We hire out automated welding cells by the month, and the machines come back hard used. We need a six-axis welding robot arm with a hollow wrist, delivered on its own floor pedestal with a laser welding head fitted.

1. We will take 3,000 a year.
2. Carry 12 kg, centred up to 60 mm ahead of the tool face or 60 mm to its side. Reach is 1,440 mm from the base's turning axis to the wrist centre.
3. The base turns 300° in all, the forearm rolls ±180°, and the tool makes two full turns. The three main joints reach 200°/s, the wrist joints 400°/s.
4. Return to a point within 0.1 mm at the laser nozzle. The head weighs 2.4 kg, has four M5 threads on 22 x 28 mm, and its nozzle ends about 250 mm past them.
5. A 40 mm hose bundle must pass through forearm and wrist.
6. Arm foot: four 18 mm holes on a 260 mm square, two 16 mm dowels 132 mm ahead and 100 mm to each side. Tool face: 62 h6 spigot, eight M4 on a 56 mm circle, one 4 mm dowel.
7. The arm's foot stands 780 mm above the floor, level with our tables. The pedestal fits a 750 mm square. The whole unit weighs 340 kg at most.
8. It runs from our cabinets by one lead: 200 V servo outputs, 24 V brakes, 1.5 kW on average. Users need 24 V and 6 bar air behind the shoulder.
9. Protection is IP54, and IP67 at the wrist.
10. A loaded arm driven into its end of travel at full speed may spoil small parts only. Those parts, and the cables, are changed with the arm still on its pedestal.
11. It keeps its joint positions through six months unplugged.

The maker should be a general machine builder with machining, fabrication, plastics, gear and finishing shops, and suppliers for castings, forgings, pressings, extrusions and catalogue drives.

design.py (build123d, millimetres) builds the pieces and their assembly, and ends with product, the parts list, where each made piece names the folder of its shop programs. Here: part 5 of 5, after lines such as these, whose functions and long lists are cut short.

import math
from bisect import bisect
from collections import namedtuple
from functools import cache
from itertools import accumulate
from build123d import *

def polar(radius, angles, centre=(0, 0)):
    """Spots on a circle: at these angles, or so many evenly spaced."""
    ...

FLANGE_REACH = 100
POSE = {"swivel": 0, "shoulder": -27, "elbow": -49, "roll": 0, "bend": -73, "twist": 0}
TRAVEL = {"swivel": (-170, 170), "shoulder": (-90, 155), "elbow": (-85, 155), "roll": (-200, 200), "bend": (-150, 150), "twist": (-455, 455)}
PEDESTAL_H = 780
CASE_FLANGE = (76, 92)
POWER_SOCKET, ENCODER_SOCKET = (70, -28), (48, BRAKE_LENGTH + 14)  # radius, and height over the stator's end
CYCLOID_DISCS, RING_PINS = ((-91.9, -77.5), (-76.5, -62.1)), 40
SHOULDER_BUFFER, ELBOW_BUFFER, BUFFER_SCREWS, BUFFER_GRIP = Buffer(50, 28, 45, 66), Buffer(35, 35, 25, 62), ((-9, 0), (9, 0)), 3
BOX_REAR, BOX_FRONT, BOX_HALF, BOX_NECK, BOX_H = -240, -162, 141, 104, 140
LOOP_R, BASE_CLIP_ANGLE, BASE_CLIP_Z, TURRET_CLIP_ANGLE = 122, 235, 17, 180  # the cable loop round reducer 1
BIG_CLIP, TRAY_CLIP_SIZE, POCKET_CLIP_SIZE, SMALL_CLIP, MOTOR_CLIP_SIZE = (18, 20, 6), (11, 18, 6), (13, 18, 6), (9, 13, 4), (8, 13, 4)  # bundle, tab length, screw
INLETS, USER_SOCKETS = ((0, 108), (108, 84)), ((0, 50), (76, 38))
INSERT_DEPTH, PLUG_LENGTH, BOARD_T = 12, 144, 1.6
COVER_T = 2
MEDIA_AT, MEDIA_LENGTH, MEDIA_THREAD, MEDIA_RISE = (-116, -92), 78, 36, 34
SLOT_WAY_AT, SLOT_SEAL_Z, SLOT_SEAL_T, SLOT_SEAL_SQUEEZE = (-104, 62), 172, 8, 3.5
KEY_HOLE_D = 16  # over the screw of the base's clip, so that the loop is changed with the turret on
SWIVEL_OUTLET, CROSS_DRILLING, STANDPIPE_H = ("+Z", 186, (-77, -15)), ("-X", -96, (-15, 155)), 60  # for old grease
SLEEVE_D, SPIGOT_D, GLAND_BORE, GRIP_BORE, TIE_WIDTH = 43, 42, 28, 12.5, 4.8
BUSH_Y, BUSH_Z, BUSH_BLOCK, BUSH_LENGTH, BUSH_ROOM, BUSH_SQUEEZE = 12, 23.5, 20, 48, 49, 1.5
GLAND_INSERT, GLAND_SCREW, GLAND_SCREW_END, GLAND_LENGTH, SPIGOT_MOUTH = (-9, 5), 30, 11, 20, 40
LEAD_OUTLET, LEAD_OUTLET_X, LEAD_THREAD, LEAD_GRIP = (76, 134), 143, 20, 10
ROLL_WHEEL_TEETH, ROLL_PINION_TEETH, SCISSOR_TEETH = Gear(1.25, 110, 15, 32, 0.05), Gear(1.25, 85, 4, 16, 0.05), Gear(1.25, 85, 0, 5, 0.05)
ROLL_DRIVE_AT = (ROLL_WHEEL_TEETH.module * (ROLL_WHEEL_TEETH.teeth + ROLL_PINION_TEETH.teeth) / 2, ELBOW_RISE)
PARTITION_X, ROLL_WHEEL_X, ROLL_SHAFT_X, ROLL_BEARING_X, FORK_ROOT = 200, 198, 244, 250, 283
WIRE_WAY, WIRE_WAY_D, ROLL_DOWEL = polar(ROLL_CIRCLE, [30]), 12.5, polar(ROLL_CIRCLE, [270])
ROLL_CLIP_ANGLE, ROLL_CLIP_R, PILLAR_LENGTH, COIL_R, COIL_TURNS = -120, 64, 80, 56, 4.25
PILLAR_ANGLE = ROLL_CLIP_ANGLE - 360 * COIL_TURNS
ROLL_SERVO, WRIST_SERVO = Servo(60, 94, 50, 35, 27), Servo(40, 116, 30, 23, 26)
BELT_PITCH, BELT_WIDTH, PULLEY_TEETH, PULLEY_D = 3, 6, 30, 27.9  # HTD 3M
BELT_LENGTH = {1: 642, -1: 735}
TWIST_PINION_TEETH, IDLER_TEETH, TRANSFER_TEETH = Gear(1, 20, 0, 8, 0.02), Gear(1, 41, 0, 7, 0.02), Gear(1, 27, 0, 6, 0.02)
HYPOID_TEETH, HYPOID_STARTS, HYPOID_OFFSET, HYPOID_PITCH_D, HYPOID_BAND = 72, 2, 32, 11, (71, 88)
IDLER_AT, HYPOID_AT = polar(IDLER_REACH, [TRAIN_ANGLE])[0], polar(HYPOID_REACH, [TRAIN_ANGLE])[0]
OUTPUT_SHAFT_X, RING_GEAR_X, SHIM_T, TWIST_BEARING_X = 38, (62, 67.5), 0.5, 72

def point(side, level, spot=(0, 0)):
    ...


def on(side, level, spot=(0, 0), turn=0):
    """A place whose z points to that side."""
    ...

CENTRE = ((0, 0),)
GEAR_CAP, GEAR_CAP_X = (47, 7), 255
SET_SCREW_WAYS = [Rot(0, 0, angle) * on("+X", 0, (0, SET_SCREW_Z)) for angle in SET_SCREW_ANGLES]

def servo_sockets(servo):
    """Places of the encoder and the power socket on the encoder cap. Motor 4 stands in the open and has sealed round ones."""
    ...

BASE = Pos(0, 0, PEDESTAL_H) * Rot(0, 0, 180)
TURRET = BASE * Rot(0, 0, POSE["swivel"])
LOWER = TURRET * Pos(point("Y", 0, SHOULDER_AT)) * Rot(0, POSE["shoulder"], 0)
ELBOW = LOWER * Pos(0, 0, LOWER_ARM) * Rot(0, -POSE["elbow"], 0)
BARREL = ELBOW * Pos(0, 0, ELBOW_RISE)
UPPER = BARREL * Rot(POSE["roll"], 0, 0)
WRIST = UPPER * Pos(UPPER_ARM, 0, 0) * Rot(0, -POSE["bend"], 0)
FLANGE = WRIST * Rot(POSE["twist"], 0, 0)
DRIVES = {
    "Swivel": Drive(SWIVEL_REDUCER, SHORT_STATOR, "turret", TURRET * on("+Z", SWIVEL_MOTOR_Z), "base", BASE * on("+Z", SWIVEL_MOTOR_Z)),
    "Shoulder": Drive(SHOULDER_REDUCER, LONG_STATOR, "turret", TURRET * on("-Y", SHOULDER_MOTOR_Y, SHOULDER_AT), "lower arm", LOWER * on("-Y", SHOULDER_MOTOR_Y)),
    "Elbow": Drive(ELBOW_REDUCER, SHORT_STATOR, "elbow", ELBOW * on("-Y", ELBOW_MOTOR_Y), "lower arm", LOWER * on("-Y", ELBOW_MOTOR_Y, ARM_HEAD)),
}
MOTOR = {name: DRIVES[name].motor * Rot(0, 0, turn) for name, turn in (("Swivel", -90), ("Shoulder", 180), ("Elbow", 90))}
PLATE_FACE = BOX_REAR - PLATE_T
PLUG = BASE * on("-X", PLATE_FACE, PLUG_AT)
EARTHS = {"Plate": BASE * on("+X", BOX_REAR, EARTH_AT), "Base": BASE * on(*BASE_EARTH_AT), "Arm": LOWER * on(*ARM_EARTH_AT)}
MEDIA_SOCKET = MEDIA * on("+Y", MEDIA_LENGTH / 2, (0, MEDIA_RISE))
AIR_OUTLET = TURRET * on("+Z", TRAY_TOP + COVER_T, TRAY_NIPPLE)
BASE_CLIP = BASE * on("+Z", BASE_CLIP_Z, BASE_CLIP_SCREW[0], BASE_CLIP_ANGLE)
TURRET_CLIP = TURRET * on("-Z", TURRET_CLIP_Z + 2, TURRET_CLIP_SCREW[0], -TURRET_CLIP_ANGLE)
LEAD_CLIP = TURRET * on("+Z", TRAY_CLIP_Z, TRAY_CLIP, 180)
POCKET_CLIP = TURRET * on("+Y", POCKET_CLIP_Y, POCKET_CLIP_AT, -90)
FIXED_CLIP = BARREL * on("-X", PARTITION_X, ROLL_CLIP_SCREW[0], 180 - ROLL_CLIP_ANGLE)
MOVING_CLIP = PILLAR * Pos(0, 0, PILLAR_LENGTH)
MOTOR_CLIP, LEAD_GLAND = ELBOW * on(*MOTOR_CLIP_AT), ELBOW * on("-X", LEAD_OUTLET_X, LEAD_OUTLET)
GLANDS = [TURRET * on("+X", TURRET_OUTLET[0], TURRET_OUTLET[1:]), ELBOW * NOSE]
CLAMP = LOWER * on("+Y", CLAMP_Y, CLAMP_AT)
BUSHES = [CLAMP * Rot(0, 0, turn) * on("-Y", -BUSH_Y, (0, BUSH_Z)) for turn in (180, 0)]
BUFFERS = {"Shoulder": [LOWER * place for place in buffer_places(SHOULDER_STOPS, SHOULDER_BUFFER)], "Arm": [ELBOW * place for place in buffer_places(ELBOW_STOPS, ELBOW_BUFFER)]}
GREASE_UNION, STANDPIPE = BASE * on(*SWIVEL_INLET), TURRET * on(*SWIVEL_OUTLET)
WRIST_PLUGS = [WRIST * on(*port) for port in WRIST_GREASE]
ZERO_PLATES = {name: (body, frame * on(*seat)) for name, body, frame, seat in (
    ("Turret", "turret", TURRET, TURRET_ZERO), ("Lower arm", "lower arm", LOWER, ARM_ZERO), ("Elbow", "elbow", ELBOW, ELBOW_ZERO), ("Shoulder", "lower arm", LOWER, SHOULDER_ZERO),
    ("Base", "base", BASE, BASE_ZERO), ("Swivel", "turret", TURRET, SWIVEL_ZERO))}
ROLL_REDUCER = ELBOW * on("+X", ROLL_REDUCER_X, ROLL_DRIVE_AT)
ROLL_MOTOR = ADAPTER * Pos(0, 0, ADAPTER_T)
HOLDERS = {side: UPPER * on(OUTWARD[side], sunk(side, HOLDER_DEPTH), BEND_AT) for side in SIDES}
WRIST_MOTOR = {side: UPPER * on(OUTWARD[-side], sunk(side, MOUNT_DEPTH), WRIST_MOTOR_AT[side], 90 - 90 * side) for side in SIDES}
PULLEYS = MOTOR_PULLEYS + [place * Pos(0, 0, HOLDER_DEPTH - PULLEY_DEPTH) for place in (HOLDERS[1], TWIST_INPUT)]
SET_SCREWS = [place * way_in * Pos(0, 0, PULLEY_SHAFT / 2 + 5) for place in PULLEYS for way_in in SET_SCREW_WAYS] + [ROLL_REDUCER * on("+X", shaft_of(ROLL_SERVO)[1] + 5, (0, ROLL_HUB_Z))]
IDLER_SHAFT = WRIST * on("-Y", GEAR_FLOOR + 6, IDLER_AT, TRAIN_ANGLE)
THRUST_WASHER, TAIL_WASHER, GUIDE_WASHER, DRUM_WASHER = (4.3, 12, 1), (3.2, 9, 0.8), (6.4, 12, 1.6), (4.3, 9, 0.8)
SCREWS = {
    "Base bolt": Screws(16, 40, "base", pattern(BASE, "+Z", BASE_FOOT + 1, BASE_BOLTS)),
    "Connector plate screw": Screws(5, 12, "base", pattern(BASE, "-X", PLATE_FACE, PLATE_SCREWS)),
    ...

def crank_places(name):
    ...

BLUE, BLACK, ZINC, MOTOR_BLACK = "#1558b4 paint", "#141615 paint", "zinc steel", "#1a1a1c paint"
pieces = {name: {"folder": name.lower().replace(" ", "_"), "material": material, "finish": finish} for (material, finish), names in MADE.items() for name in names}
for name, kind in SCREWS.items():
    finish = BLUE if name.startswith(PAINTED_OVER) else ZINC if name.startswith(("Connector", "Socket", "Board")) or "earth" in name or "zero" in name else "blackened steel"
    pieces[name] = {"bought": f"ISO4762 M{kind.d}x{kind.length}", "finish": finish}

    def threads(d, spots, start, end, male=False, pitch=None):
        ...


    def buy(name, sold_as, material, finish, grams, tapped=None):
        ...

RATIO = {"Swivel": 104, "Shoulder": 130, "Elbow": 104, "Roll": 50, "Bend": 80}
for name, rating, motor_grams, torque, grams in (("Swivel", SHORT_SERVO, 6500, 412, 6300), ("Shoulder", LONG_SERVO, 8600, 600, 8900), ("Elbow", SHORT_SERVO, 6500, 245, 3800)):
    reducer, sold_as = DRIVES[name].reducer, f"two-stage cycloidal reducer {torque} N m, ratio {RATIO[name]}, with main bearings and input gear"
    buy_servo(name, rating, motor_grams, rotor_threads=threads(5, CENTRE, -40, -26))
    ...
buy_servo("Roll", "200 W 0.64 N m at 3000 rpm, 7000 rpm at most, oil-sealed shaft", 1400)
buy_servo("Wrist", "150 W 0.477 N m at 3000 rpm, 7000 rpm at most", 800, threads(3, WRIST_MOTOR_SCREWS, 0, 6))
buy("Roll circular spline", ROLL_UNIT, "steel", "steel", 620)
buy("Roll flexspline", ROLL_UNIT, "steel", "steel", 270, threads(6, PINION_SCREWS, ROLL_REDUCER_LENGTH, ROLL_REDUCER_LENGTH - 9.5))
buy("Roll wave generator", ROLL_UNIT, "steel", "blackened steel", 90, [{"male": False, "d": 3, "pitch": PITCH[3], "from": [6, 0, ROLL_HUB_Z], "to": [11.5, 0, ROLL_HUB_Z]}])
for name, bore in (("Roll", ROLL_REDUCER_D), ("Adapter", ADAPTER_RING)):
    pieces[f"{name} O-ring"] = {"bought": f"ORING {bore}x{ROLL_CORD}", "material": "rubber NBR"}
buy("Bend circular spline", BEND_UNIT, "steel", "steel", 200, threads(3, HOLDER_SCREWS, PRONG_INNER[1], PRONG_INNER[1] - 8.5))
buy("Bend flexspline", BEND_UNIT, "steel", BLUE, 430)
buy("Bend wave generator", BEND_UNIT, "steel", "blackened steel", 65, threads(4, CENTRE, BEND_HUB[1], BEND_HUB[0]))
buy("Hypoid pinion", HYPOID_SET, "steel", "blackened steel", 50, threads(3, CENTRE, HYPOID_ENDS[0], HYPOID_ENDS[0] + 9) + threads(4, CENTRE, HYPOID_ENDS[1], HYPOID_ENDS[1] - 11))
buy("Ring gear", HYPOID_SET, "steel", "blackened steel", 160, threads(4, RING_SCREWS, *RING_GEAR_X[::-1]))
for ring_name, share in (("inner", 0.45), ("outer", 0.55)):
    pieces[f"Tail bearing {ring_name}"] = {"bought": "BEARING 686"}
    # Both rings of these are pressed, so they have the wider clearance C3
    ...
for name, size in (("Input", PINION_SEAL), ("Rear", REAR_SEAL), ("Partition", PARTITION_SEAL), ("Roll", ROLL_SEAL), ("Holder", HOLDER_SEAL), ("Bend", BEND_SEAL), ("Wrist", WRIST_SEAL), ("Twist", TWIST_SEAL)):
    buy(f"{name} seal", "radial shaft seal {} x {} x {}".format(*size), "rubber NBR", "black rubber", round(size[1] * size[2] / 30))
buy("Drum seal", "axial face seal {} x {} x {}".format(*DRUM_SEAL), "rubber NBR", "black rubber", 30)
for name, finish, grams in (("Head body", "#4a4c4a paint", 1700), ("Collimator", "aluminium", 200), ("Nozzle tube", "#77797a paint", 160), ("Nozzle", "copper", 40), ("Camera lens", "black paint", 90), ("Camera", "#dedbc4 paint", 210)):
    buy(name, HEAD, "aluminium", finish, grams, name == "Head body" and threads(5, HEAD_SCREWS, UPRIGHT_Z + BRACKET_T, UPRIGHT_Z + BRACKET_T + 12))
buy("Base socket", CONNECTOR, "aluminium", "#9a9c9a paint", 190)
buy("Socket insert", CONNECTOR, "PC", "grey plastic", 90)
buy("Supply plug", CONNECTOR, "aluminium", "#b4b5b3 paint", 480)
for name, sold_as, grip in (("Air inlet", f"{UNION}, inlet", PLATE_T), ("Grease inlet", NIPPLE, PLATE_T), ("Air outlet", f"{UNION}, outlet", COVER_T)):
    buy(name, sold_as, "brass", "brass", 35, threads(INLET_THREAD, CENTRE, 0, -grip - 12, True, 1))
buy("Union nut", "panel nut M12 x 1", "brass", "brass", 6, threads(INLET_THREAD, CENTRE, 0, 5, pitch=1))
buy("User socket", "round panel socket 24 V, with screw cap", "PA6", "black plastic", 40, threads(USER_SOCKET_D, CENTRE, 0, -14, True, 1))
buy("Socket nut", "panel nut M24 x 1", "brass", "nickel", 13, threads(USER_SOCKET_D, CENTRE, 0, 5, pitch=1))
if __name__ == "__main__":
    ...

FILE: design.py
    buy("Media socket", "round socket M36 x 1.5, 24 V, with screw cap", "PA6", "black plastic", 45, threads(MEDIA_THREAD, CENTRE, 0, -14, True))
    buy("Housing cap", "blanking plug M36 x 1.5", "PA6", "black plastic", 8, threads(MEDIA_THREAD, CENTRE, 0, -10, True))
    buy("Gear cap", "gearbox end cap seal {} x {}".format(*GEAR_CAP), "rubber NBR", BLUE, 15)
    buy("Lead gland", "cable gland M20 x 1.5, IP68, for 7 to 13 mm", "PA6", "black plastic", 12, threads(LEAD_THREAD, CENTRE, 0, -9, True))
    SLEEVE_GLAND = "strain-relief gland M36 x 1.5 with sleeve spigot, slit insert for 12 to 14 mm and pressure screw"
    buy("Sleeve gland", SLEEVE_GLAND, "PA6", "#a8a8a4 plastic", 28, threads(36, CENTRE, 0, -11, True) + threads(GLAND_SCREW, CENTRE, GLAND_SCREW_END, GLAND_INSERT[1] - 3))
    buy("Gland insert", SLEEVE_GLAND, "rubber NBR", "black rubber", 11)
    buy("Gland screw", SLEEVE_GLAND, "PA6", "#a8a8a4 plastic", 5, threads(GLAND_SCREW, CENTRE, GLAND_SCREW_END, GLAND_INSERT[1], True))
    buy("Sleeve tie", f"cable tie {TIE_WIDTH} x 200, heat-stabilised", "PA6", "black plastic", 1)
    buy("Grease plug", "screw plug M10 x 1 with collar and bonded seal", "steel", BLUE, 8, threads(10, CENTRE, 0, -8, True))
    buy("Taper plug", "pipe plug DIN 906 M10 x 1", "steel", BLUE, 4, threads(10, CENTRE, 0, -8, True))
    buy("Grease union", "straight union M10 x 1 for 6 mm grease hose", "brass", "brass", 18, threads(10, CENTRE, 0, -8, True))
    buy("Standpipe", f"grease line extension M10 x 1, {STANDPIPE_H} long", "steel", ZINC, 55, threads(10, CENTRE, 0, -8, True) + threads(10, CENTRE, STANDPIPE_H, STANDPIPE_H - 10))
    buy("Drain filter", "drain and vent screw M6 with sintered filter", "brass", "brass", 1, threads(6, CENTRE, 0, 6, True))
    buy("Key hole cap", f"blind grommet {KEY_HOLE_D}", "rubber CR", "black rubber", 2)
    for name, size, grams in (("Thrust washer", THRUST_WASHER, 0.8), ("Tail washer", TAIL_WASHER, 0.35)):
        buy(name, "large washer DIN 9021, {} x {} x {}".format(*size), "steel", "steel", grams)
    for name, size, grams in (("Shoulder buffer", SHOULDER_BUFFER, 70), ("Arm buffer", ELBOW_BUFFER, 38)):
        buy(name, "urethane stop buffer {} x {} x {}, 95 Shore A, with moulded-in steel washers".format(*size), "TPU", "black rubber", grams)
    buy("Clip pillar", f"round spacer M4 x {PILLAR_LENGTH} with spanner flats, male and female", "steel", ZINC, 31, threads(4, CENTRE, 0, -8, True) + threads(4, CENTRE, PILLAR_LENGTH, PILLAR_LENGTH - 9))
    for name, size in (("Loop clip", BIG_CLIP), ("Lead clip", TRAY_CLIP_SIZE), ("Pocket clip", POCKET_CLIP_SIZE), ("Roll clip", SMALL_CLIP), ("Motor clip", MOTOR_CLIP_SIZE)):
        buy(name, f"cushioned P-clip {size[0]} mm", "steel", ZINC, round(size[0] * size[2] / 10))
    for name, sold_as in (("Base dowel", "ISO2338 16x28"), ("Roll dowel", "ISO2338 6x16"), ("Tool dowel", "ISO2338 4x12"), ("Base washer", "ISO7089 M16"), ("Earth lock washer", "DIN137 M4"),
                          ("Board standoff", "STANDOFF M3x12"), ("Set screw", "ISO4026 M3x5"), ("Wrist plug", "ISO4026 M6x6"), ("Gear cover dowel", "ISO2338 4x12"),
                          ("Guide washer", "ISO7089 M6"), ("Drum washer", "ISO7089 M4"),
                          ("Spline dowel", "ISO2338 4x16"), ("Pinion dowel", "ISO2338 6x16"), ("Scissor dowel", "ISO2338 6x12")):
        pieces[name] = {"bought": sold_as}
    pieces["Wrist plug"]["finish"] = BLUE
    for name, side in (("Bend", 1), ("Twist", -1)):
        buy(f"{name} belt", f"timing belt HTD 3M {BELT_LENGTH[side]} x {BELT_WIDTH}", "rubber CR", "black rubber", 10)
    buy("Motor key", "parallel key DIN 6885 A 6 x 6 x 25", "steel", "steel", 7)
    buy("Scissor circlip", "external circlip for a 50 shaft, 2 thick", "spring steel", "blackened steel", 11)
    for name in ("Sleeve tie", "Scissor circlip"):
        pieces[name]["flexible"] = True

    # ============================================================ Bodies and joins
    def named(*names):
        """Copies by name: every screw of a set, or else the first copy if no number is given."""
        return [copy for name in names for copy in (
            [f"{name}-{k + 1}" for k in range(len(SCREWS[name].places))] if name in SCREWS else [name if name[-1].isdigit() else f"{name}-1"])]

    def several(name, count):
        return [f"{name}-{k + 1}" for k in range(count)]

    def servo(name, number=1, parts=("stator", "brake", "encoder")):
        return [f"{name} {part}-{number}" for part in parts]

    def gland(number):
        return [f"{name}-{number}" for name in ("Sleeve gland", "Gland insert", "Gland screw")]

    def set_screws(pulley):
        return [f"Set screw-{2 * pulley - k}" for k in (1, 0)]

    bodies = {
        "base": [],
        "turret": named("Turret", "Stop dog", "Key hole cap", "Slot seal", "Standpipe", "Taper plug-1", "Zero plate-1", "Zero plate-6", "Grease plug-3", "Grease plug-4", "Loop clip-2", "Lead clip", "Pocket clip",
                        "Tray cover", "Pocket cover", "Socket housing", "Media socket", "Housing cap", "Air outlet", "Union nut-3", *gland(1), "Sleeve tie-1"),
        "lower arm": named("Lower arm", "Harness clamp", "Grease plug-1", "Grease plug-2", *several("Shoulder buffer", 2), "Zero plate-2", "Zero plate-4", "Earth lock washer-3",
                           *several("Clamp bush", 2), "Sleeve tie-3", "Sleeve tie-4"),
        "elbow": named("Elbow housing", *several("Arm buffer", 2), "Screw plate", "Taper plug-2", "Taper plug-3", "Zero plate-3", "Roll O-ring", "Adapter O-ring",
                       "Grease plug-5", *gland(2), "Sleeve tie-2", "Round cover", "Lead gland", "Motor clip", "Gear cap", "Rear cover", "Rear seal",
                       "Partition", "Partition seal", "Roll bearing outer", "Roll retainer", "Roll seal", "Roll adapter", "Roll circular spline", "Roll clip-1", *servo("Roll")),
        "upper arm": named("Upper arm", "Roll bearing inner", "Roll wheel", "Roll shaft", "Roll dowel", "Guard tube", "Coil drum", *several("Drum washer", 3),
                           "Clip pillar", "Roll clip-2", "Bend cover", "Twist cover",
                           "Bend belt", "Twist belt", "Bend circular spline", "Bend bearing inner", *servo("Wrist", 1), *servo("Wrist", 2),
                           *(copy for name in ("Motor mount", "Spline dowel", "Shaft holder", "Holder seal", "Input bearing outer", "Pulley bearing outer") for copy in several(name, 2))),
        "wrist": named("Wrist body", "Bend flexspline", "Gear cover", "Bend bearing outer", "Idler pin", "Idler bearing inner", *several("Thrust bearing outer", 2), "Thrust cap",
                       "Tail bearing outer", *several("Gear cover dowel", 2), *several("Wrist plug", 4), "Bend seal", "Wrist seal", "Twist bearing outer", "Wrist cover", "Twist seal"),
        "flange": named("Tool flange", "Output shaft", "Mesh shim", "Ring gear", "Twist bearing inner", "Tool dowel", "Head bracket", *several("Head brace", 2), "Head plate", "Head body",
                        "Collimator", "Nozzle tube", "Nozzle", "Camera lens", "Camera"),
        "roll rotor": named("Roll rotor", "Roll wave generator", "Set screw-9"),
        "roll pinion": named("Roll pinion", "Roll flexspline", "Pinion dowel", "Scissor spring", "Scissor gear", "Scissor dowel", "Scissor circlip"),
        "bend rotor": named("Wrist rotor-1", "Pulley-1", *set_screws(1), "Pulley flange-1", "Pulley flange-2"),
        "twist rotor": named("Wrist rotor-2", "Pulley-2", *set_screws(2), "Pulley flange-3", "Pulley flange-4"),
        "bend input": named("Bend shaft", "Bend wave generator", "Pulley-3", *set_screws(3), "Input bearing inner-1", "Pulley bearing inner-1"),
        "twist input": named("Twist pinion", "Pulley-4", *set_screws(4), "Input bearing inner-2", "Pulley bearing inner-2"),
        "idler": named("Idler gear", "Idler bearing outer"),
        "hypoid pinion": named("Hypoid pinion", "Transfer gear", *several("Thrust bearing inner", 2), "Thrust washer", "Tail bearing inner", "Tail washer"),
    }
    for k, (name, drive) in enumerate(DRIVES.items(), 1):
        bodies[drive.motor_body] += named(*servo(name), f"{name} carrier", f"Input seal-{k}")
        bodies[drive.case_body] += named(f"{name} reducer case", f"{name} O-ring", *several(f"{name} main bearing", 2))
        bodies[f"{name.lower()} rotor"] = named(f"{name} rotor", f"{name} input gear", f"Motor key-{k}")
        bodies.update({f"{name.lower()} crank {n}": [f"{name} crankshaft-{n}"] for n in (1, 2, 3)})
    for name, kind in SCREWS.items():
        bodies[kind.body] += named(name)

    # The pedestal's seams are MAG fillet welds
    WELDED = [("Pedestal column", "Pedestal foot"), ("Pedestal column", "Pedestal top"),
              *((gusset, f"Pedestal {other}") for gusset in several("Pedestal gusset", 4) for other in ("foot", "column", "top"))]
    PRESSED = [
        *((dowel, "Pedestal top") for dowel in several("Base dowel", 2)), *((post, "Connector plate") for post in several("Board standoff", 4)),
        ("Stop pin", "Base"), ("Drum seal", "Base"), ("Key hole cap", "Turret"), ("Slot seal", "Turret"),
        ("Input seal-1", "Turret"), ("Input seal-2", "Turret"), ("Input seal-3", "Elbow housing"),
        ("Gear cap", "Elbow housing"), ("Partition", "Elbow housing"), ("Partition seal", "Partition"), ("Roll seal", "Roll retainer"),
        ("Pinion dowel", "Roll pinion"), ("Scissor dowel", "Scissor gear"), ("Spline dowel-1", "Upper arm"), ("Roll dowel", "Roll shaft"), ("Guard tube", "Roll wheel"),
        *((f"Pulley flange-{k + 1}", f"Pulley-{k // 2 + 1}") for k in range(4)),
        *((f"{name} bearing outer-{k}", f"Shaft holder-{k}") for name in ("Input", "Pulley") for k in (1, 2)),
        *((f"{name} bearing inner-{k}", shaft) for name in ("Input", "Pulley") for k, shaft in ((1, "Bend shaft"), (2, "Twist pinion"))),
        *((f"Holder seal-{k}", f"Shaft holder-{k}") for k in (1, 2)), *((dowel, "Wrist body") for dowel in several("Gear cover dowel", 2)),
        ("Bend bearing outer", "Gear cover"), ("Bend seal", "Gear cover"),
        ("Idler pin", "Wrist body"), ("Idler bearing inner", "Idler pin"), ("Idler bearing outer", "Idler gear"),
        ("Rear seal", "Rear cover"), ("Wrist seal", "Wrist body"), ("Twist seal", "Wrist cover"), ("Tool dowel", "Tool flange"),
    ]
    TIED = list(zip(several("Sleeve tie", 4), several("Sleeve gland", 2) + several("Clamp bush", 2)))
    joins = [[*named(*pair), how] for how, pairs in (("weld", WELDED), ("press", PRESSED), ("tie", TIED)) for pair in pairs]

    # ============================================================ Joints and drives
    def at(frame, x=0, y=0, z=0):
        return [round(v, 3) for v in (frame * Pos(x, y, z)).position]

    def along(frame, x=0, y=0, z=0):
        return [round(v, 6) for v in (frame * Pos(x, y, z)).position - frame.position]

    def hinge(name, fixed, moving, frame, axis=(0, 0, 1)):
        travel = {"range": [end - POSE[name] for end in TRAVEL[name]]} if name in TRAVEL else {}
        return {"name": name, "type": "hinge", "on": fixed, "moves": moving, "at": at(frame), "axis": along(frame, *axis), **travel}

    # The ranges are the bare robot's. With the wrist bent, the controller has to keep the head off the fork.
    joints = [
        hinge("swivel", "base", "turret", DRIVES["Swivel"].motor * Pos(0, 0, -CASE_FLANGE[0])),
        hinge("shoulder", "turret", "lower arm", DRIVES["Shoulder"].motor * Pos(0, 0, -CASE_FLANGE[0]), (0, 0, -1)),
        hinge("elbow", "lower arm", "elbow", DRIVES["Elbow"].motor * Pos(0, 0, -CASE_FLANGE[0])),
        hinge("roll", "elbow", "upper arm", BARREL * on("+X", ROLL_BEARING_X + 8)),
        hinge("bend", "upper arm", "wrist", WRIST, (0, -1, 0)),
        hinge("twist", "wrist", "flange", WRIST * on("+X", TWIST_BEARING_X + 4)),
        *(hinge(f"{name.lower()} rotor", drive.motor_body, f"{name.lower()} rotor", drive.motor) for name, drive in DRIVES.items()),
        *(hinge(f"{name.lower()} crank {n}", drive.motor_body, f"{name.lower()} crank {n}", place * Pos(0, 0, -CASE_FLANGE[0]))
          for name, drive in DRIVES.items() for n, place in enumerate(crank_places(name), 1)),
        *(hinge(name, fixed, name, frame) for name, fixed, frame in (
            ("roll pinion", "elbow", ROLL_REDUCER * Pos(0, 0, 23)), ("roll rotor", "elbow", ROLL_MOTOR),
            ("bend input", "upper arm", HOLDERS[1]), ("bend rotor", "upper arm", WRIST_MOTOR[1] * on("-Z", 0)),
            ("hypoid pinion", "wrist", WRIST * on("-Y", 0, HYPOID_AT)), ("idler", "wrist", IDLER_SHAFT * Pos(0, 0, 11)),
            ("twist input", "wrist", HOLDERS[-1]), ("twist rotor", "upper arm", WRIST_MOTOR[-1] * on("-Z", 0)))),
    ]

    def couple(follows, drive, ratio, follower, driver, **more):
        return {"follows": follows, "drive": drive, **({"ratio": ratio} if ratio else {}), "between": named(follower, driver), **more}

    couples = [
        *(couple(f"{name.lower()} crank {n}", name.lower(), -RING_PINS, f"{name} crankshaft-{n}", f"{name} {output}", unit=True)
          for name, output in (("Swivel", "carrier"), ("Shoulder", "reducer case"), ("Elbow", "carrier")) for n in (1, 2, 3)),
        *(couple(f"{name.lower()} rotor", f"{name.lower()} crank 1", -RATIO[name] / RING_PINS, f"{name} input gear", f"{name} crankshaft", unit=True) for name in DRIVES),
        couple("roll pinion", "roll", -ROLL_WHEEL_TEETH.teeth / ROLL_PINION_TEETH.teeth, "Roll pinion", "Roll wheel"),
        couple("roll rotor", "roll pinion", -RATIO["Roll"], "Roll wave generator", "Roll flexspline", unit=True),
        couple("bend input", "bend", RATIO["Bend"], "Bend wave generator", "Bend flexspline", unit=True),
        couple("bend rotor", "bend input", None, "Pulley-1", "Pulley-3", belt="Bend belt-1"),
        couple("hypoid pinion", "twist", HYPOID_TEETH / HYPOID_STARTS, "Hypoid pinion", "Ring gear", unit=True),
        couple("idler", "hypoid pinion", -TRANSFER_TEETH.teeth / IDLER_TEETH.teeth, "Idler gear", "Transfer gear"),
        couple("twist input", "idler", -IDLER_TEETH.teeth / TWIST_PINION_TEETH.teeth, "Twist pinion", "Idler gear"),
        couple("twist rotor", "twist input", None, "Pulley-2", "Pulley-4", belt="Twist belt-1"),
    ]
    # Motor torque x ratio x efficiency (0.8; 0.72 with the belt of axis 5, 0.55 through the hypoid set), and no more than the reducer bears.
    drives = [{"joint": joint, "by": servo(name, number, ("stator", "rotor")), "rated": rated, "peak": peak, "speed": speed, "brake": True, **more}
              for joint, name, number, rated, peak, speed, more in (
                  ("swivel", "Swivel", 1, 240, 720, 260, {}), ("shoulder", "Shoulder", 1, 595, 1300, 230, {}), ("elbow", "Elbow", 1, 240, 610, 260, {}),
                  ("roll", "Roll", 1, 33, 70, 470, {}), ("bend", "Wrist", 1, 27, 56, 470, {}), ("twist", "Wrist", 2, 12, 30, 700, {"with": "bend"}))]

    # ============================================================ Order of assembly
    UP, DOWN, FRONT, REAR, NEAR, FAR = (0, 0, 1), (0, 0, -1), (1, 0, 0), (-1, 0, 0), (0, 1, 0), (0, -1, 0)

    def put(names, frame=None, direction=UP, travel=0):
        names = [names] if isinstance(names, str) else names
        copies = names if names[0][0] == "@" else named(*names)
        return {"put": copies, **({"from": along(frame, *direction), "travel": travel} if frame is not None else {})}

    def drive_in(name):
        return put(name, SCREWS[name].places[0], UP, SCREWS[name].length + 10)

    def group(name, *steps):
        return {"group": name, "steps": list(steps)}

    def bearing(name, number=1):
        return [f"{name} bearing outer-{number}", f"{name} bearing inner-{number}"]

    def whole_servo(name, number=1):
        return servo(name, number, ("stator", "rotor", "brake", "encoder"))

    def reducer_group(name):
        return group(f"{name} reducer", put([f"{name} reducer case", f"{name} carrier", *several(f"{name} crankshaft", 3), *several(f"{name} main bearing", 2)]),
                     put(f"{name} O-ring", DRIVES[name].case, DOWN, 30))

    def motor_steps(name, number):
        frame = MOTOR[name]
        return [group(f"{name} motor", put(whole_servo(name)), put(f"Motor key-{number}", frame, FRONT, 70), put(f"{name} input gear", frame, DOWN, 50), drive_in(f"{name} gear screw")),
                put(f"@{name} motor", frame, UP, 90), drive_in(f"{name} motor screw")]

    def zero_plate_steps(name, number):
        return [put(f"Zero plate-{number}", ZERO_PLATES[name][1], UP, 30), drive_in(f"{name} zero screw")]

    def earth_steps(name, number, travel=10):
        return [put(f"Earth lock washer-{number}", EARTHS[name], UP, travel), drive_in(f"{name} earth stud")]

    def buffer_steps(name):
        return [put(copies, place, UP, 30) for k, place in enumerate(BUFFERS[name], 1) for copies in (f"{name} buffer-{k}", several(f"{name} buffer screw", 2 * k)[-2:])]

    def set_screw_steps(pulley):
        return [put(copy, PULLEYS[pulley - 1] * way_in, UP, 35) for copy, way_in in zip(set_screws(pulley), SET_SCREW_WAYS)]

    def belt_drive_steps(name, side, k, shaft):
        holder, pulley, out = HOLDERS[side], PULLEYS[k - 1], (0, side, 0)
        return [
            # The input bearing goes on its shaft by the inner ring, then into the holder by the outer; the pulley bearing is pressed on both rings at once
            group(f"{name} input", put(shaft), put(bearing("Input", k), holder, UP, 40)),
            group(f"{name} holder", put(f"Shaft holder-{k}"), put(f"Holder seal-{k}", holder, DOWN, 20), put(f"@{name} input", holder, DOWN, 50),
                  put(bearing("Pulley", k), holder, UP, 30), put(f"Pulley-{k + 2}", holder, UP, 30), *set_screw_steps(k + 2)),
            put(f"@{name} holder", UPPER, out, 60), drive_in(f"{name} holder screw"),
            group(f"{name} pulley", put(f"Pulley-{k}"), put(f"Pulley flange-{2 * k - 1}", pulley, DOWN, 15), put(f"Pulley flange-{2 * k}", pulley, UP, 15)),
            group(f"{name} motor", put(whole_servo("Wrist", k)), put(f"Motor mount-{k}", UPPER, out, 40), drive_in(f"{name} motor screw"), put(f"@{name} pulley", UPPER, out, 30),
                  *set_screw_steps(k)),
            put(f"@{name} motor", UPPER, out, 140), drive_in(f"{name} mount screw"),
            {"put": named(f"{name} belt"), "in_place": "wound"},  # an endless belt, slipped over the pulleys and tensioned in the mount's slots
        ]

    order = [
        put("Pedestal foot"), put("Pedestal column", BASE, UP, 50), put(several("Pedestal gusset", 4), BASE, UP, 760), put("Pedestal top", BASE, UP, 50),
        group("base", put("Base"), put("Stop pin", BASE, UP, 170), put("Loop guide", BASE, UP, 170), put(several("Guide washer", 3), BASE, UP, 170), put("Guide screw", BASE, UP, 170),
              put("Drum seal", BASE, UP, 30), put("Drain filter", BASE, DOWN, 20), put("Grease union", BASE, REAR, 190), *zero_plate_steps("Base", 5)),
        put(several("Base dowel", 2), BASE, UP, 30), put("@base", BASE, UP, 50), put(several("Base washer", 4), BASE, UP, 160), drive_in("Base bolt"),
        # Axis 1
        reducer_group("Swivel"), put("@Swivel reducer", BASE, UP, 100), drive_in("Swivel case screw"),
        group("turret", put("Turret"), put("Input seal-1", TURRET, UP, 400), put("Input seal-2", TURRET, FAR, 60), put("Stop dog", TURRET, DOWN, 50), drive_in("Dog screw"),
              put("Taper plug-1", TURRET, REAR, 30), put("Standpipe", TURRET, UP, 100), put("Grease plug-3", TURRET, UP, 30), put("Grease plug-4", TURRET, UP, 30),
              put(gland(1), TURRET, FRONT, 120), *zero_plate_steps("Turret", 1), *zero_plate_steps("Swivel", 6)),
        put("@turret", BASE, UP, 60), drive_in("Swivel carrier screw"), *motor_steps("Swivel", 1),
        # Axis 2
        reducer_group("Shoulder"), put("@Shoulder reducer", TURRET, NEAR, 40), drive_in("Shoulder carrier screw"),
        group("lower arm", put("Lower arm"), *buffer_steps("Shoulder"), put(several("Grease plug", 2), LOWER, NEAR, 40), *zero_plate_steps("Lower arm", 2), *zero_plate_steps("Shoulder", 4)),
        put("@lower arm", LOWER, NEAR, 100), drive_in("Shoulder case screw"), *motor_steps("Shoulder", 2),
        # The base's harness is fed in from the connector box, its loop drawn round by turning the turret; then its clips are screwed shut
        {"put": named("Loop clip-1"), "path": [along(BASE, z=6), along(BASE, -50, 34), along(BASE, -150)]}, put("Loop clip-2", TURRET, UP, 130),
        put("Lead clip-1", TURRET, UP, 100), put("Base clip screw", BASE, UP, 260), put("Key hole cap", TURRET, UP, 100),
        put(several("Turret clip screw", 2), TURRET, UP, 120), put("Slot seal", TURRET, UP, 100), *earth_steps("Base", 2, 130), put("Connector gasket", BASE, REAR, 20),
        group("connector plate", put("Connector plate"), put(several("Board standoff", 4), BASE, REAR, 20), put("Battery board", BASE, FRONT, 20), drive_in("Board screw"),
              put(["Base socket", "Socket insert"], BASE, REAR, 30), drive_in("Socket screw"), put(["Air inlet", "Grease inlet", *several("User socket", 2)], BASE, REAR, 30),
              put(several("Union nut", 2) + several("Socket nut", 2), BASE, FRONT, 30), *earth_steps("Plate", 1)),
        put("@connector plate", BASE, REAR, 50), drive_in("Connector plate screw"),
        # Axis 4 is built into the elbow, which goes on with axis 3
        group("roll motor", put(whole_servo("Roll")), put("Roll wave generator", ELBOW, FRONT, 30), put("Set screw-9", SET_SCREWS[-1], UP, 30)),
        group("roll reducer", put(["Roll circular spline", "Roll flexspline"]), put("Roll O-ring", ELBOW, FRONT, 40), put("Adapter O-ring", ELBOW, REAR, 20)),
        group("scissor gear", put("Scissor gear"), put("Scissor dowel", ELBOW, REAR, 20)),
        group("roll pinion", put("Roll pinion"), put("Pinion dowel", ELBOW, FRONT, 30), put("Scissor spring", ELBOW, FRONT, 30), put("@scissor gear", ELBOW, FRONT, 30),
              put("Scissor circlip", ELBOW, FRONT, 20)),
        group("roll shaft", put("Roll shaft"), put(bearing("Roll"), UPPER, REAR, 30), put("Roll dowel", UPPER, FRONT, 20)),
        group("retainer", put("Roll retainer"), put("Roll seal", ELBOW, FRONT, 15)),
        group("partition", put("Partition"), put("Partition seal", ELBOW, REAR, 15)),
        group("elbow", put("Elbow housing"), put("Input seal-3", ELBOW, FAR, 70), *buffer_steps("Arm"), *zero_plate_steps("Elbow", 3),
              put("Grease plug-5", ELBOW, REAR, 20), put("Taper plug-2", ELBOW, UP, 30), put("Taper plug-3", ELBOW, DOWN, 30), put("Lead gland", ELBOW, REAR, 60),
              put(gland(2), GLANDS[1], UP, 30), put("@roll reducer", ELBOW, REAR, 130), put("Roll adapter", ELBOW, REAR, 100), put("Adapter screw", ELBOW, REAR, 110),
              put("@roll motor", ELBOW, REAR, 110), put("Roll motor screw", ELBOW, REAR, 110),
              {"put": ["@roll pinion"], "path": [along(ELBOW, 3.5), along(ELBOW, 0, -ROLL_DRIVE_AT[0]), along(ELBOW, 60)]}, drive_in("Pinion screw"),
              put("Gear cap", ELBOW, FRONT, 30), put("@roll shaft", ELBOW, FRONT, 40), put("@retainer", ELBOW, FRONT, 40), drive_in("Retainer screw"),
              put("Roll wheel", ELBOW, REAR, 160), drive_in("Wheel screw"), put("@partition", ELBOW, REAR, 120)),
        reducer_group("Elbow"), put("@Elbow reducer", LOWER, FAR, 40), drive_in("Elbow case screw"),
        put("@elbow", ELBOW, FAR, 150), put("Screw plate", ELBOW, FAR, 60), drive_in("Elbow carrier screw"), *motor_steps("Elbow", 3),
        # The arm's harness
        put(several("Clamp bush", 2), LOWER, NEAR, 60), put("Motor clip", ELBOW, UP, 20), put("Pocket clip", TURRET, NEAR, 60), put("Turret clip screw-3", TURRET, NEAR, 60),
        drive_in("Motor clip screw"), *earth_steps("Arm", 3), put("Harness clamp", LOWER, NEAR, 60), drive_in("Clamp screw"), {"put": several("Sleeve tie", 4), "in_place": "tied"},
        # Wrist and fork
        group("hypoid pinion", put("Hypoid pinion"), put(bearing("Thrust", 1), WRIST, NEAR, 20), put(bearing("Thrust", 2), WRIST, NEAR, 20), put("Thrust washer", WRIST, NEAR, 10), drive_in("Thrust screw")),
        group("output", put("Output shaft"), put("Mesh shim", WRIST, REAR, 40), put("Ring gear", WRIST, REAR, 40), drive_in("Ring gear screw")),
        group("idler", put("Idler gear"), put(bearing("Idler"), WRIST, FAR, 15)),
        group("gear cover", put("Gear cover"), put(bearing("Bend"), WRIST, NEAR, 15), put("Bend seal", WRIST, FAR, 15)),
        group("wrist cover", put("Wrist cover"), put("Twist seal", WRIST, FRONT, 15)),
        group("tool flange", put("Tool flange"), put("Tool dowel", FLANGE, FRONT, 20)),
        group("wrist", put("Wrist body"), put("Wrist seal", WRIST, FRONT, 50), put("Idler pin", WRIST, FAR, 30), put(several("Gear cover dowel", 2), WRIST, FAR, 20),
              put("@hypoid pinion", WRIST, NEAR, 120), put("Thrust cap", WRIST, NEAR, 20), drive_in("Thrust cap screw"),
              put(bearing("Tail"), WRIST, FAR, 25), put("Transfer gear", WRIST, FAR, 25), put("Tail washer", WRIST, FAR, 15), drive_in("Tail screw"),
              put("@output", WRIST, FRONT, 50), put(bearing("Twist"), WRIST, FRONT, 20), put("@wrist cover", WRIST, FRONT, 20), drive_in("Wrist cover screw"),
              put("@tool flange", WRIST, FRONT, 20), drive_in("Flange screw"), put("@idler", WRIST, FAR, 25), put("@gear cover", WRIST, FAR, 20), drive_in("Gear cover screw"),
              *(put(f"Wrist plug-{k}", place, UP, 20) for k, place in enumerate(WRIST_PLUGS, 1)),
              put(["Bend flexspline", "Bend circular spline", "Bend wave generator"], WRIST, NEAR, 40), drive_in("Bend reducer screw")),
        group("fork", put("Upper arm"), put("@wrist", UPPER, FRONT, 160), put(several("Spline dowel", 2), UPPER, NEAR, 40),
              *belt_drive_steps("Bend", 1, 1, "Bend shaft"), drive_in("Draw screw"), *belt_drive_steps("Twist", -1, 2, "Twist pinion")),
        put("@fork", UPPER, FRONT, 30), drive_in("Fork screw"),
        put("Coil drum", UPPER, REAR, 110), put(several("Drum washer", 3), UPPER, REAR, 110), put("Drum screw", UPPER, REAR, 110), put("Clip pillar", UPPER, REAR, 110),
        # The wrist's harness is laid while the barrel is still open
        put("Roll clip-1", ELBOW, REAR, 110), put("Roll clip-2", UPPER, REAR, 40), drive_in("Fixed clip screw"), drive_in("Moving clip screw"), put("Guard tube", UPPER, REAR, 120),
        # Covers
        *({"put": named(name), "path": [along(BASE, z=5), along(BASE, -70)]} for name in ("Hatch gasket", "Service hatch")), drive_in("Hatch screw"),
        group("tray cover", put("Tray cover"), put("Socket housing", TURRET, UP, 20), drive_in("Socket housing screw"), put("Media socket", TURRET, NEAR, 30),
              put("Housing cap", TURRET, FAR, 30), put("Air outlet", TURRET, UP, 30), put("Union nut-3", TURRET, DOWN, 30)),
        put("@tray cover", TURRET, UP, 120), drive_in("Tray cover screw"), put("Pocket cover", TURRET, NEAR, 40), drive_in("Pocket cover screw"),
        group("rear cover", put("Rear cover"), put("Rear seal", ELBOW, FRONT, 15)),
        put("@rear cover", ELBOW, REAR, 30), drive_in("Rear cover screw"), put("Round cover", ELBOW, FAR, 40), drive_in("Round cover screw"),
        put("Bend cover", UPPER, NEAR, 30), drive_in("Bend cover screw"), put("Twist cover", UPPER, FAR, 30), drive_in("Twist cover screw"),
        # Head and supply lead
        group("bracket", put("Head bracket"), put(several("Head brace", 2), FLANGE, FRONT, 20), drive_in("Brace screw"), put("Head plate", FLANGE, UP, 20), drive_in("Head plate screw"),
              put(["Head body", "Collimator", "Nozzle tube", "Nozzle", "Camera lens", "Camera"], FLANGE, UP, 40), drive_in("Head screw")),
        put("@bracket", FLANGE, FRONT, 170), drive_in("Tool screw"), put("Supply plug", BASE, REAR, 40),
    ]

    # ============================================================ Wiring
    # The cabinet holds the rectifier, six amplifiers, the brake supply and the stop circuit, whose contactors cut the amplifiers and drop the brakes.
    # All its rails come through the supply lead and the 72-pole base socket:
    #   200 V three-phase, one amplifier an axis: 5.1, 10, 5.1, 1.6, 1.6 and 1.6 A, limited to 15, 22, 13, 3.4, 3.4 and 4 A; U, V, W and PE to each motor's power plug
    #   24 V, one switched output a brake: 0.45 A on axes 1 to 3, 0.3 A on axes 4 to 6; two wires to the same plug
    #   5 V, 0.15 A an encoder, and its serial pair: one screened cable to each encoder plug, its screen on a frame-ground pin in every plug
    #   3.6 V, 0.1 mA an encoder, from the battery board: two wires to each encoder plug
    # The main motors give 0.57 N m an ampere, so that they make 173 V at 5000 rpm. Plate, base and lower arm each have an earth wire of their own.
    # Three harnesses are made and tested on the board; they part in the turret's side pocket and behind the elbow's round cover.
    # The user's 24 V, 2 A and 6 bar air run from the connector plate to the turret.
    # The head is not connected: its fibre, gas hose and camera lead belong to the laser source.
    ends, holds, wires, cables = {}, {}, [], []

    def end(name, copy, by, frame, **more):
        ends[name] = {"on": named(copy)[0], "by": by, "at": at(frame), "out": along(frame, *UP), "row": along(frame, *FRONT), **more}

    def plug_pair(name, by, body, frame, spot, direction, before, onward):
        """An inline pair; direction: the way to the harness that comes next."""
        shared = {"by": by, "body": body, "at": at(frame, *spot), "row": along(frame, *NEAR)}
        ends[f"{name} in"] = {**shared, "out": along(frame, *(-v for v in direction)), "mates": f"{onward}.{name} out"}
        ends[f"{name} out"] = {**shared, "out": along(frame, *direction), "mates": f"{before}.{name} in"}

    def hold(name, frame, spot, direction, copy=None, **more):
        holds[name] = {"at": at(frame, *spot), "along": along(frame, *direction), **({"by": copy} if copy else {}), **more}

    def clip(name, copy, frame, size, screw):
        hold(name, frame, (size[1], 0, size[0] / 2 + 1.5), NEAR, copy, after=screw)

    def via(frame, *spots):
        return [at(frame, *spot) for spot in spots]

    def run(start, length, points, finish, cover=None):
        return {"via": [start, length, *points, finish], **({"cover": cover} if cover else {})}

    def rolling_loop(frame, axis, radius, start, bend, finish, low, high):
        """Points along one level to the bend, round it, and back along the other level."""
        hand, half = math.copysign(1, bend - start), (high - low) / 2
        steps = [(start + (bend - start) * k / 3, low) for k in (1, 2)]
        steps += [(bend + hand * math.degrees(abs(half) * math.sin(k * math.pi / 4) / radius), low + half - half * math.cos(k * math.pi / 4)) for k in range(5)]
        steps += [(bend + (finish - bend) * k / 4, high) for k in (1, 2, 3)]
        return via(frame, *(point(axis, level, polar(radius, [angle])[0]) for angle, level in steps))

    def coil(frame, radius, start, finish, front, rear):
        """Points of a helix about x, every 45 degrees."""
        count = round(abs(finish - start) / 45)
        return via(frame, *(point("X", front + (rear - front) * k / count, polar(radius, [start + (finish - start) * k / count])[0]) for k in range(1, count)))

    end("base", "Base socket", "heavy-duty", PLUG * on("-Z", -INSERT_DEPTH, turn=90), drawn="Socket insert-1", amps=16)
    ends["cells"] = {"board": "Battery board-1", "ref": "J1"}
    for name, lead in (("Plate", along(BASE, *UP)), ("Base", along(BASE, *FAR)), ("Arm", along(LOWER, *REAR))):
        end(f"{name} earth", f"{name} earth stud", "ring M4", EARTHS[name], out=lead, row=along(EARTHS[name], *UP))
    for name, drive in DRIVES.items():
        for part, plug, by, (reach, rise) in (("stator", "power", "M17 7", POWER_SOCKET), ("encoder", "encoder", "M12 8", ENCODER_SOCKET)):
            angled = {"Swivel power": along(TURRET, *REAR), "Elbow power": along(ELBOW, *FRONT), "Elbow encoder": along(ELBOW, *FRONT)}.get(f"{name} {plug}")
            end(f"{name} {plug}", f"{name} {part}", by, MOTOR[name] * on("+X", reach, (0, drive.stator + rise), 90), fitted_in_place=name == "Elbow",
                **({"exit": angled} if angled else {}))
    for plug, by, socket, angled in zip(("encoder", "power"), ("M12 8", "M12 power 6"), servo_sockets(ROLL_SERVO), (REAR, FAR)):
        end(f"Roll {plug}", "Roll encoder", by, ROLL_MOTOR * socket, exit=along(ELBOW, *angled), fitted_in_place=True)
    for k, (name, side) in enumerate((("Bend", 1), ("Twist", -1)), 1):
        for plug, by, socket in zip(("encoder", "power"), ("Micro-Fit 2x4", "Micro-Fit 2x3"), servo_sockets(WRIST_SERVO)):
            end(f"{name} {plug}", f"Wrist encoder-{k}", by, WRIST_MOTOR[side] * socket, keyed="marked with its axis", fitted_in_place=True)
    for name, by, z in (("elbow drive", "Mini-Fit 2x4", 212), ("arm drives", "Micro-Fit 2x9", 226), ("arm encoders", "DF11 2x14", 238)):
        plug_pair(name, by, "turret", TURRET, (-22, 112, z), FRONT, "Base", "Arm")
    for name, by, spot in (("wrist drives", "Micro-Fit 2x6", (137, 12, 66)), ("wrist encoders", "DF11 2x7", (146, 16, 59))):
        plug_pair(name, by, "elbow", ELBOW, spot, (-0.6, 0, -0.8), "Arm", "Wrist")

    def legs(start, pairs, finish):
        """From end to end through the plug pairs; each is a name and the pin after which this axis begins."""
        stops = [start, *((f"{name} {half}", pin) for name, pin in pairs for half in ("in", "out")), finish]
        return zip(stops[::2], stops[1::2])

    for k, (name, amps, phase, drive_pairs, encoder_pairs) in enumerate((
            ("Swivel", 5.1, "AWG18 PTFE flex", [], []),
            ("Shoulder", 10, "2.5 mm2 PTFE flex", [], []),
            ("Elbow", 5.1, "AWG18 PTFE flex", [("elbow drive", 0)], [("arm encoders", 0)]),
            ("Roll", 1.6, "AWG22 PTFE", [("arm drives", 0)], [("arm encoders", 7)]),
            ("Bend", 1.6, "AWG24 PTFE", [("arm drives", 6), ("wrist drives", 0)], [("arm encoders", 14), ("wrist encoders", 0)]),
            ("Twist", 1.6, "AWG24 PTFE", [("arm drives", 12), ("wrist drives", 6)], [("arm encoders", 21), ("wrist encoders", 7)]))):
        main = name in DRIVES
        leads = [(f"{name} {net}", f"{phase} 600 V {colour}", amps) for net, colour in zip("UVW", ("red", "white", "black"))] + [("PE", f"{phase} 600 V green-yellow", 0)]
        leads += [(f"{name} brake{pole}", f"{'AWG24 PTFE' if main else phase} 600 V {colour}", 0.45 if main else 0.3) for pole, colour in (("+", "orange"), ("-", "blue"))]
        for (a, i), (b, j) in legs(("base", 12 * k), drive_pairs, (f"{name} power", 0)):
            wires += [[net, f"{a}.{i + pin}", f"{b}.{j + pin}", size, load] for pin, (net, size, load) in enumerate(leads, 1)]
        cores = (("5V", "red", 0.15), ("0V", "black", 0.15), ("data+", "blue", 0.01), ("data-", "white", 0.01), ("FG", "screen", 0))
        for (a, i), (b, j) in legs(("base", 12 * k + 7), encoder_pairs, (f"{name} encoder", 0)):
            cables.append({"kind": "4x0.14 screened twisted-pair robot cable", "d": 4.4, "from": a, "to": b,
                           "cores": [[f"{name} {net}", str(i + pin), str(j + pin), colour, load] for pin, (net, colour, load) in enumerate(cores, 1)]})
        for (a, i), (b, j) in legs(("cells", 2 * k), [(pair, pin + len(cores)) for pair, pin in encoder_pairs], (f"{name} encoder", len(cores))):
            wires += [[net, f"{a}.{i + pin}", f"{b}.{j + pin}", f"AWG28 PTFE {colour}", 0.001] for pin, net, colour in ((1, "VBAT", "red"), (2, "GND", "black"))]
    for k, (name, size, pairs) in enumerate((("Base", "2.5 mm2", []), ("Plate", "1.5 mm2", []), ("Arm", "AWG18 PTFE", [("elbow drive", 7)]))):
        wires += [["PE", f"{a}.{i}", f"{b}.{j}", f"{size} flex 600 V green-yellow"] for (a, i), (b, j) in legs(("base", 12 * k + 7), pairs, (f"{name} earth", 1))]

    end("grease in", "Grease inlet", "fitting", BASE * on("+X", BOX_REAR + 12, INLETS[1]))
    end("grease out", "Grease union", "fitting", GREASE_UNION * Pos(0, 0, 16))
    cables.append({"kind": "PA hose 6x3", "d": 6, "from": "grease in", "to": "grease out"})
    end("air in", "Air inlet", "fitting", BASE * on("+X", BOX_REAR + 12, INLETS[0]))
    end("air out", "Air outlet", "fitting", AIR_OUTLET * on("-Z", -COVER_T - 12))
    cables.append({"kind": "PU hose 6x4", "d": 6, "from": "air in", "to": "air out"})
    end("media", "Media socket", "solder", MEDIA_SOCKET * on("-Z", -14), pitch=4)
    for k, spot in enumerate(USER_SOCKETS, 1):
        end(f"user {k}", f"User socket-{k}", "solder", BASE * on("+X", PLATE_FACE + 14, spot), pitch=4)
        wires += [[f"User {k} {net}", f"user {k}.{pin}", f"media.{2 * k - 2 + pin}", f"AWG24 PTFE {colour}", 2] for pin, net, colour in ((1, "24V", "brown"), (2, "0V", "blue"))]

    hold("box", BASE, (-135, -66, 42), (1, -0.15, -0.25))
    clip("base clip", "Loop clip-1", BASE_CLIP, BIG_CLIP, "Base clip screw-1")
    clip("turret clip", "Loop clip-2", TURRET_CLIP, BIG_CLIP, "Turret clip screw-1")
    hold("slot", TURRET, (*SLOT_WAY_AT, SLOT_SEAL_Z + SLOT_SEAL_T / 2), (0.45, 0.65, 0.6))
    clip("lead clip", "Lead clip-1", LEAD_CLIP, TRAY_CLIP_SIZE, "Turret clip screw-2")
    clip("pocket clip", "Pocket clip-1", POCKET_CLIP, POCKET_CLIP_SIZE, "Turret clip screw-3")
    hold("pocket", TURRET, (-72, 104, 219), (0.85, 0.4, 0.35))
    hold("tray", TURRET, (-141, -68, 196), (0.45, -0.9, 0))
    hold("shoulder", TURRET, (-28, -104, 385), UP)
    for k, (name, place) in enumerate(zip(("turret", "elbow"), GLANDS), 1):
        hold(f"{name} gland", place, (0, 0, -2), UP, f"Gland insert-{k}")
        hold(f"{name} spigot", place, (0, 0, GLAND_LENGTH + 4), UP)
    for k, (name, place) in enumerate(zip(("lower", "upper"), BUSHES), 1):
        hold(f"{name} bush", place, (0, 0, BUSH_BLOCK), UP, f"Clamp bush-{k}", after="Clamp screw-1")
        hold(f"{name} spigot", place, (0, 0, BUSH_LENGTH + 4), UP)
    hold("clamp", CLAMP, (0, 8, BUSH_Z), NEAR)
    hold("duct", ELBOW, (172, 106, 135), FAR)
    hold("lead gland", LEAD_GLAND, (0, 0, 4), UP, "Lead gland-1")
    hold("outlet", LEAD_GLAND, (0, 0, 34), UP)
    clip("motor clip", "Motor clip-1", MOTOR_CLIP, MOTOR_CLIP_SIZE, "Motor clip screw-1")
    hold("web in", ELBOW, (167, 16, 87), (-0.6, 0, -0.8))
    hold("web out", ELBOW, (108, -19, 68), (0.35, 0, 0.94))
    clip("fixed clip", "Roll clip-1", FIXED_CLIP, SMALL_CLIP, "Fixed clip screw-1")
    clip("moving clip", "Roll clip-2", MOVING_CLIP, SMALL_CLIP, "Moving clip screw-1")
    hold("fork", UPPER, (306, *WIRE_WAY[0]), FRONT)
    # The encoder cable of axis 5 is stripped between the motors, so that only its twisted cores make the turn to the plug, clear of the belt
    ends["Bend strip"] = {"by": "strip", "body": "upper arm", "at": at(UPPER, 346, -38, 34), "along": along(UPPER, *FAR)}
    bend_cable = next(cable for cable in cables if cable["to"] == "Bend encoder")
    bend_cable["to"] = "Bend strip"
    wires += [[net, f"Bend strip.{pin}", f"Bend encoder.{pin}", f"0.14 mm2 {colour.replace('screen', 'grey')}", load] for net, _, pin, colour, load in bend_cable["cores"]]

    SLEEVE = f"grey sleeve {SLEEVE_D - 1}"
    base_runs = [
        # Slack behind the connector plate lets it be drawn out to change the cells
        run("base", 148, via(BASE, (-203, -62, 80), (-190, -28, 72), (-172, -38, 50)), "box"),
        run("cells", 225, via(BASE, (-190, 62, 80), (-165, 30, 100), (-165, -15, 90), (-165, -52, 62)), "box", "tape"),
        run("Plate earth", 190, via(BASE, (-228, -30, 70), (-205, -28, 108), (-175, -48, 100), (-165, -62, 62)), "box"),
        run("Base earth", 100, via(BASE, (-143, -28, 52), (-158, -42, 56), (-160, -58, 50)), "box"),
        run("air in", 190, via(BASE, (-195, 8, 108), (-160, -12, 112), (-160, -45, 92), (-165, -62, 58)), "box"),
        run("user 1", 175, via(BASE, (-195, 10, 40), (-170, 0, 25), (-185, -40, 25), (-168, -60, 38)), "box"),
        run("user 2", 230, via(BASE, (-190, 75, 38), (-155, 45, 40), (-158, -10, 32), (-168, -54, 34)), "box"),
        run("box", 78, via(BASE, (-102, -78, 35)), "base clip"),
        # In the loop the wires and cables lie loose, so that each bends on its own
        run("base clip", 735, rolling_loop(BASE, "Z", LOOP_R, BASE_CLIP_ANGLE, 333, TURRET_CLIP_ANGLE, 28, 152), "turret clip"),
        run("turret clip", 71, via(TURRET, (-117, 32, 158)), "slot"),
        run("slot", 81, [], "air out"),
        run("slot", 220, via(TURRET, (-88, 74, 212), (-92, 50, 243), (-120, 14, 232), (-143, -14, 200)), "lead clip", "ties"),
        run("lead clip", 29, [], "tray"),
        run("tray", 140, via(TURRET, (-120, -92, 220), (*MEDIA_AT, 265), (-116, -88, 290)), "media"),
        run("tray", 175, via(TURRET, (-105, -112, 205), (-60, -120, 236)), "Swivel power", "sleeve"),
        run("tray", 280, via(TURRET, (-95, -104, 198), (-42, -106, 218), (-24, -110, 270), (-12, -116, 325)), "Swivel encoder", "sleeve"),
        run("tray", 300, via(TURRET, (-100, -97, 197), (-48, -95, 208), (-24, -94, 258), (-26, -98, 320)), "shoulder", "sleeve"),
        run("shoulder", 105, via(TURRET, (-16, -88, 432)), "Shoulder power", "sleeve"),
        run("shoulder", 175, via(TURRET, (-20, -130, 432), (20, -176, 450)), "Shoulder encoder", "sleeve"),
        run("slot", 72, [], "pocket", "ties"),
        *(run("pocket", length, [], f"{name} in") for name, length in (("elbow drive", 43), ("arm drives", 48), ("arm encoders", 53))),
    ]

    arm_runs = [
        *(run(f"{name} out", length, [], "pocket clip") for name, length in (("elbow drive", 59), ("arm drives", 55), ("arm encoders", 55))),
        run("pocket clip", 26, [], "turret gland"),
        run("turret gland", 26, [], "turret spigot"),
        run("turret spigot", 508, via(TURRET, (130, 135, 262), (160, 180, 325), (165, 184, 390), (151, 184, 450), (116, 184, 510)), "lower spigot", SLEEVE),
        run("lower spigot", 32, [], "lower bush"),
        run("lower bush", 24, [], "clamp"),
        run("clamp", 40, [], "upper bush"),
        run("upper bush", 32, [], "upper spigot"),
        run("upper spigot", 450, via(LOWER, (-50, 185, 400), (-62, 185, 470), (-45, 185, 540), (6, 185, 585)) + via(ELBOW, (60, 160, 56)), "elbow spigot", SLEEVE),
        run("elbow spigot", 26, [], "elbow gland"),
        run("clamp", 32, [], "Arm earth"),
        run("elbow gland", 67, via(ELBOW, (156, 130, 131)), "duct"),
        run("duct", 51, via(ELBOW, (163, 84, 134)), "lead gland"),
        run("lead gland", 30, [], "outlet", "shrink"),
        run("outlet", 100, via(ELBOW, (92, 58, 128), (80, 50, 135)), "Roll power", "sleeve"),
        run("outlet", 170, via(ELBOW, (66, 82, 128), (21, 106, 138)), "Roll encoder", "sleeve"),
        run("outlet", 125, via(ELBOW, (76, 62, 130), (58, 25, 112)), "motor clip", "sleeve"),
        run("motor clip", 95, via(ELBOW, (58, -42, 106)), "Elbow power", "sleeve"),
        run("motor clip", 195, via(ELBOW, (66, -80, 100), (55, -148, 84)), "Elbow encoder", "sleeve"),
        run("duct", 134, via(ELBOW, (174, 45, 135), (178, 18, 118)), "web in"),
        *(run("web in", length, [], f"{name} in") for name, length in (("wrist drives", 31), ("wrist encoders", 31))),
    ]
    wrist_runs = [
        run("wrist drives out", 80, via(ELBOW, (120, 8, 46), (108, -4, 42), (103, -16, 52)), "web out"),
        run("wrist encoders out", 83, via(ELBOW, (126, 11, 39), (108, -2, 38), (103, -15, 52)), "web out"),
        run("web out", 150, via(ELBOW, (135, -16, 93), (163, -7, 102), (174, 2, 126), (186, 0, 141)), "fixed clip", "braid"),
        run("fixed clip", 1500, coil(BARREL, COIL_R, ROLL_CLIP_ANGLE, PILLAR_ANGLE, 192, 113), "moving clip", "braid"),
        run("moving clip", 250, via(UPPER, *(point("X", x, polar(r, [a])[0]) for x, r, a in ((115, 41, 118), (128, 34, 82), (150, 33, 48), (180, 35, 31), (200, 36, 30), (280, 36, 30)))), "fork", "braid"),
        run("fork", 75, via(UPPER, (324, 48, 18), (323, 68, 28)), "Twist power"),
        run("fork", 136, via(UPPER, (325, 39, 12), (333, 57, 8), (333, 76, 8), (327, 98, 32)), "Twist encoder"),
        run("fork", 155, via(UPPER, (328, 34, 20), (342, 24, 30), (345, 0, 38), (347, -40, 38), (358, -52, 41)), "Bend power"),
        run("fork", 106, via(UPPER, (324, 38, 17), (342, 30, 25), (345, 8, 34)), "Bend strip"),
        run("Bend strip", 62, via(UPPER, (350, -58, 38), (360, -64, 48)), "Bend encoder", "twisted"),
    ]
    supply_way = via(BASE, (-461, -75, 47), (-515, -75, -28), (-530, -75, -129), (-512, -75, -268), (-460, -75, -424), (-420, -85, -600))

    def harness(name, after, runs):
        stops = {stop for leg in runs for stop in (leg["via"][0], leg["via"][-1])}
        return {"name": name, "after": after, "runs": runs, "ends": {key: ends[key] for key in ends if key in stops}, "holds": {key: holds[key] for key in holds if key in stops},
                "wires": [wire for wire in wires if wire[1].split(".")[0] in stops], "cables": [cable for cable in cables if cable["from"] in stops]}

    harnesses = [
        harness("Base", "Lead clip-1", base_runs), harness("Arm", "Pocket clip-1", arm_runs), harness("Wrist", "Roll clip-2", wrist_runs),
        harness("Grease line", "Lead clip-1", [run("grease in", 205, via(BASE, (-195, 100, 84), (-185, 55, 108), (-145, 40, 95), (-115, 38, 79)), "grease out")]),
        {"name": "Supply lead",
         "ends": {"robot": {"on": "Base socket-1", "drawn": "Supply plug-1", "by": "heavy-duty", "at": at(PLUG, z=PLUG_LENGTH), "out": along(PLUG, *UP), "amps": 16},
                  "cabinet": {"by": "open", "at": at(BASE, -400, -320, 16 - PEDESTAL_H), "out": along(BASE, *NEAR)}},
         "runs": [run("robot", 1100, supply_way, "cabinet")],
         "cables": [{"kind": "black hybrid robot supply cable", "d": 28, "from": "robot", "to": "cabinet", "amps": 10}]},
    ]

    WELD_CYCLE = [
        ((-23, 52, 27, 21, 22, -38), 0.9, False), ((-21, 57, 23, 25, 29, -41), 0.4, False),
        ((-12, 53, 18, 28, 33, -35), 0.7, True), ((-2, 52, 15, 31, 37, -29), 0.7, True), ((8, 52, 16, 33, 39, -21), 0.7, True),
        ((6, 45, 19, 27, 30, -14), 0.4, False), ((150, 35, 45, -70, 20, 20), 1.4, False), ((0, 0, 0, 0, 0, 0), 1.3, False),
    ]
    product = {
        "name": "Six-axis welding robot arm, 12 kg, 1440 mm",
        "yearly": 3000,
        "pieces": pieces,
        "bodies": bodies,
        "joins": joins,
        "tolerances": {"together": [["Gear cover", "Wrist body"]]},  # screwed together bare, and centred on a plug in their bores on axis 5
        "joints": joints,
        "couples": couples,
        "drives": drives,
        "tools": [{"on": "Tool flange-1", "at": at(FLANGE, FLANGE_REACH), "payload_kg": 12}],
        "harnesses": harnesses,
        "order": order,
        "stands": False,
        "mounted": ["Pedestal foot-1"],
        "show": [{"move": dict(zip(POSE, angles)), "seconds": seconds, "steady": welding} for angles, seconds, welding in WELD_CYCLE],
        "spec": {"grams": 303000, "volts": 200, "watts": 1500, "mates": [["Tool flange-1", "PCD 56"], ["Base-1", "holes 260"]]},
    }
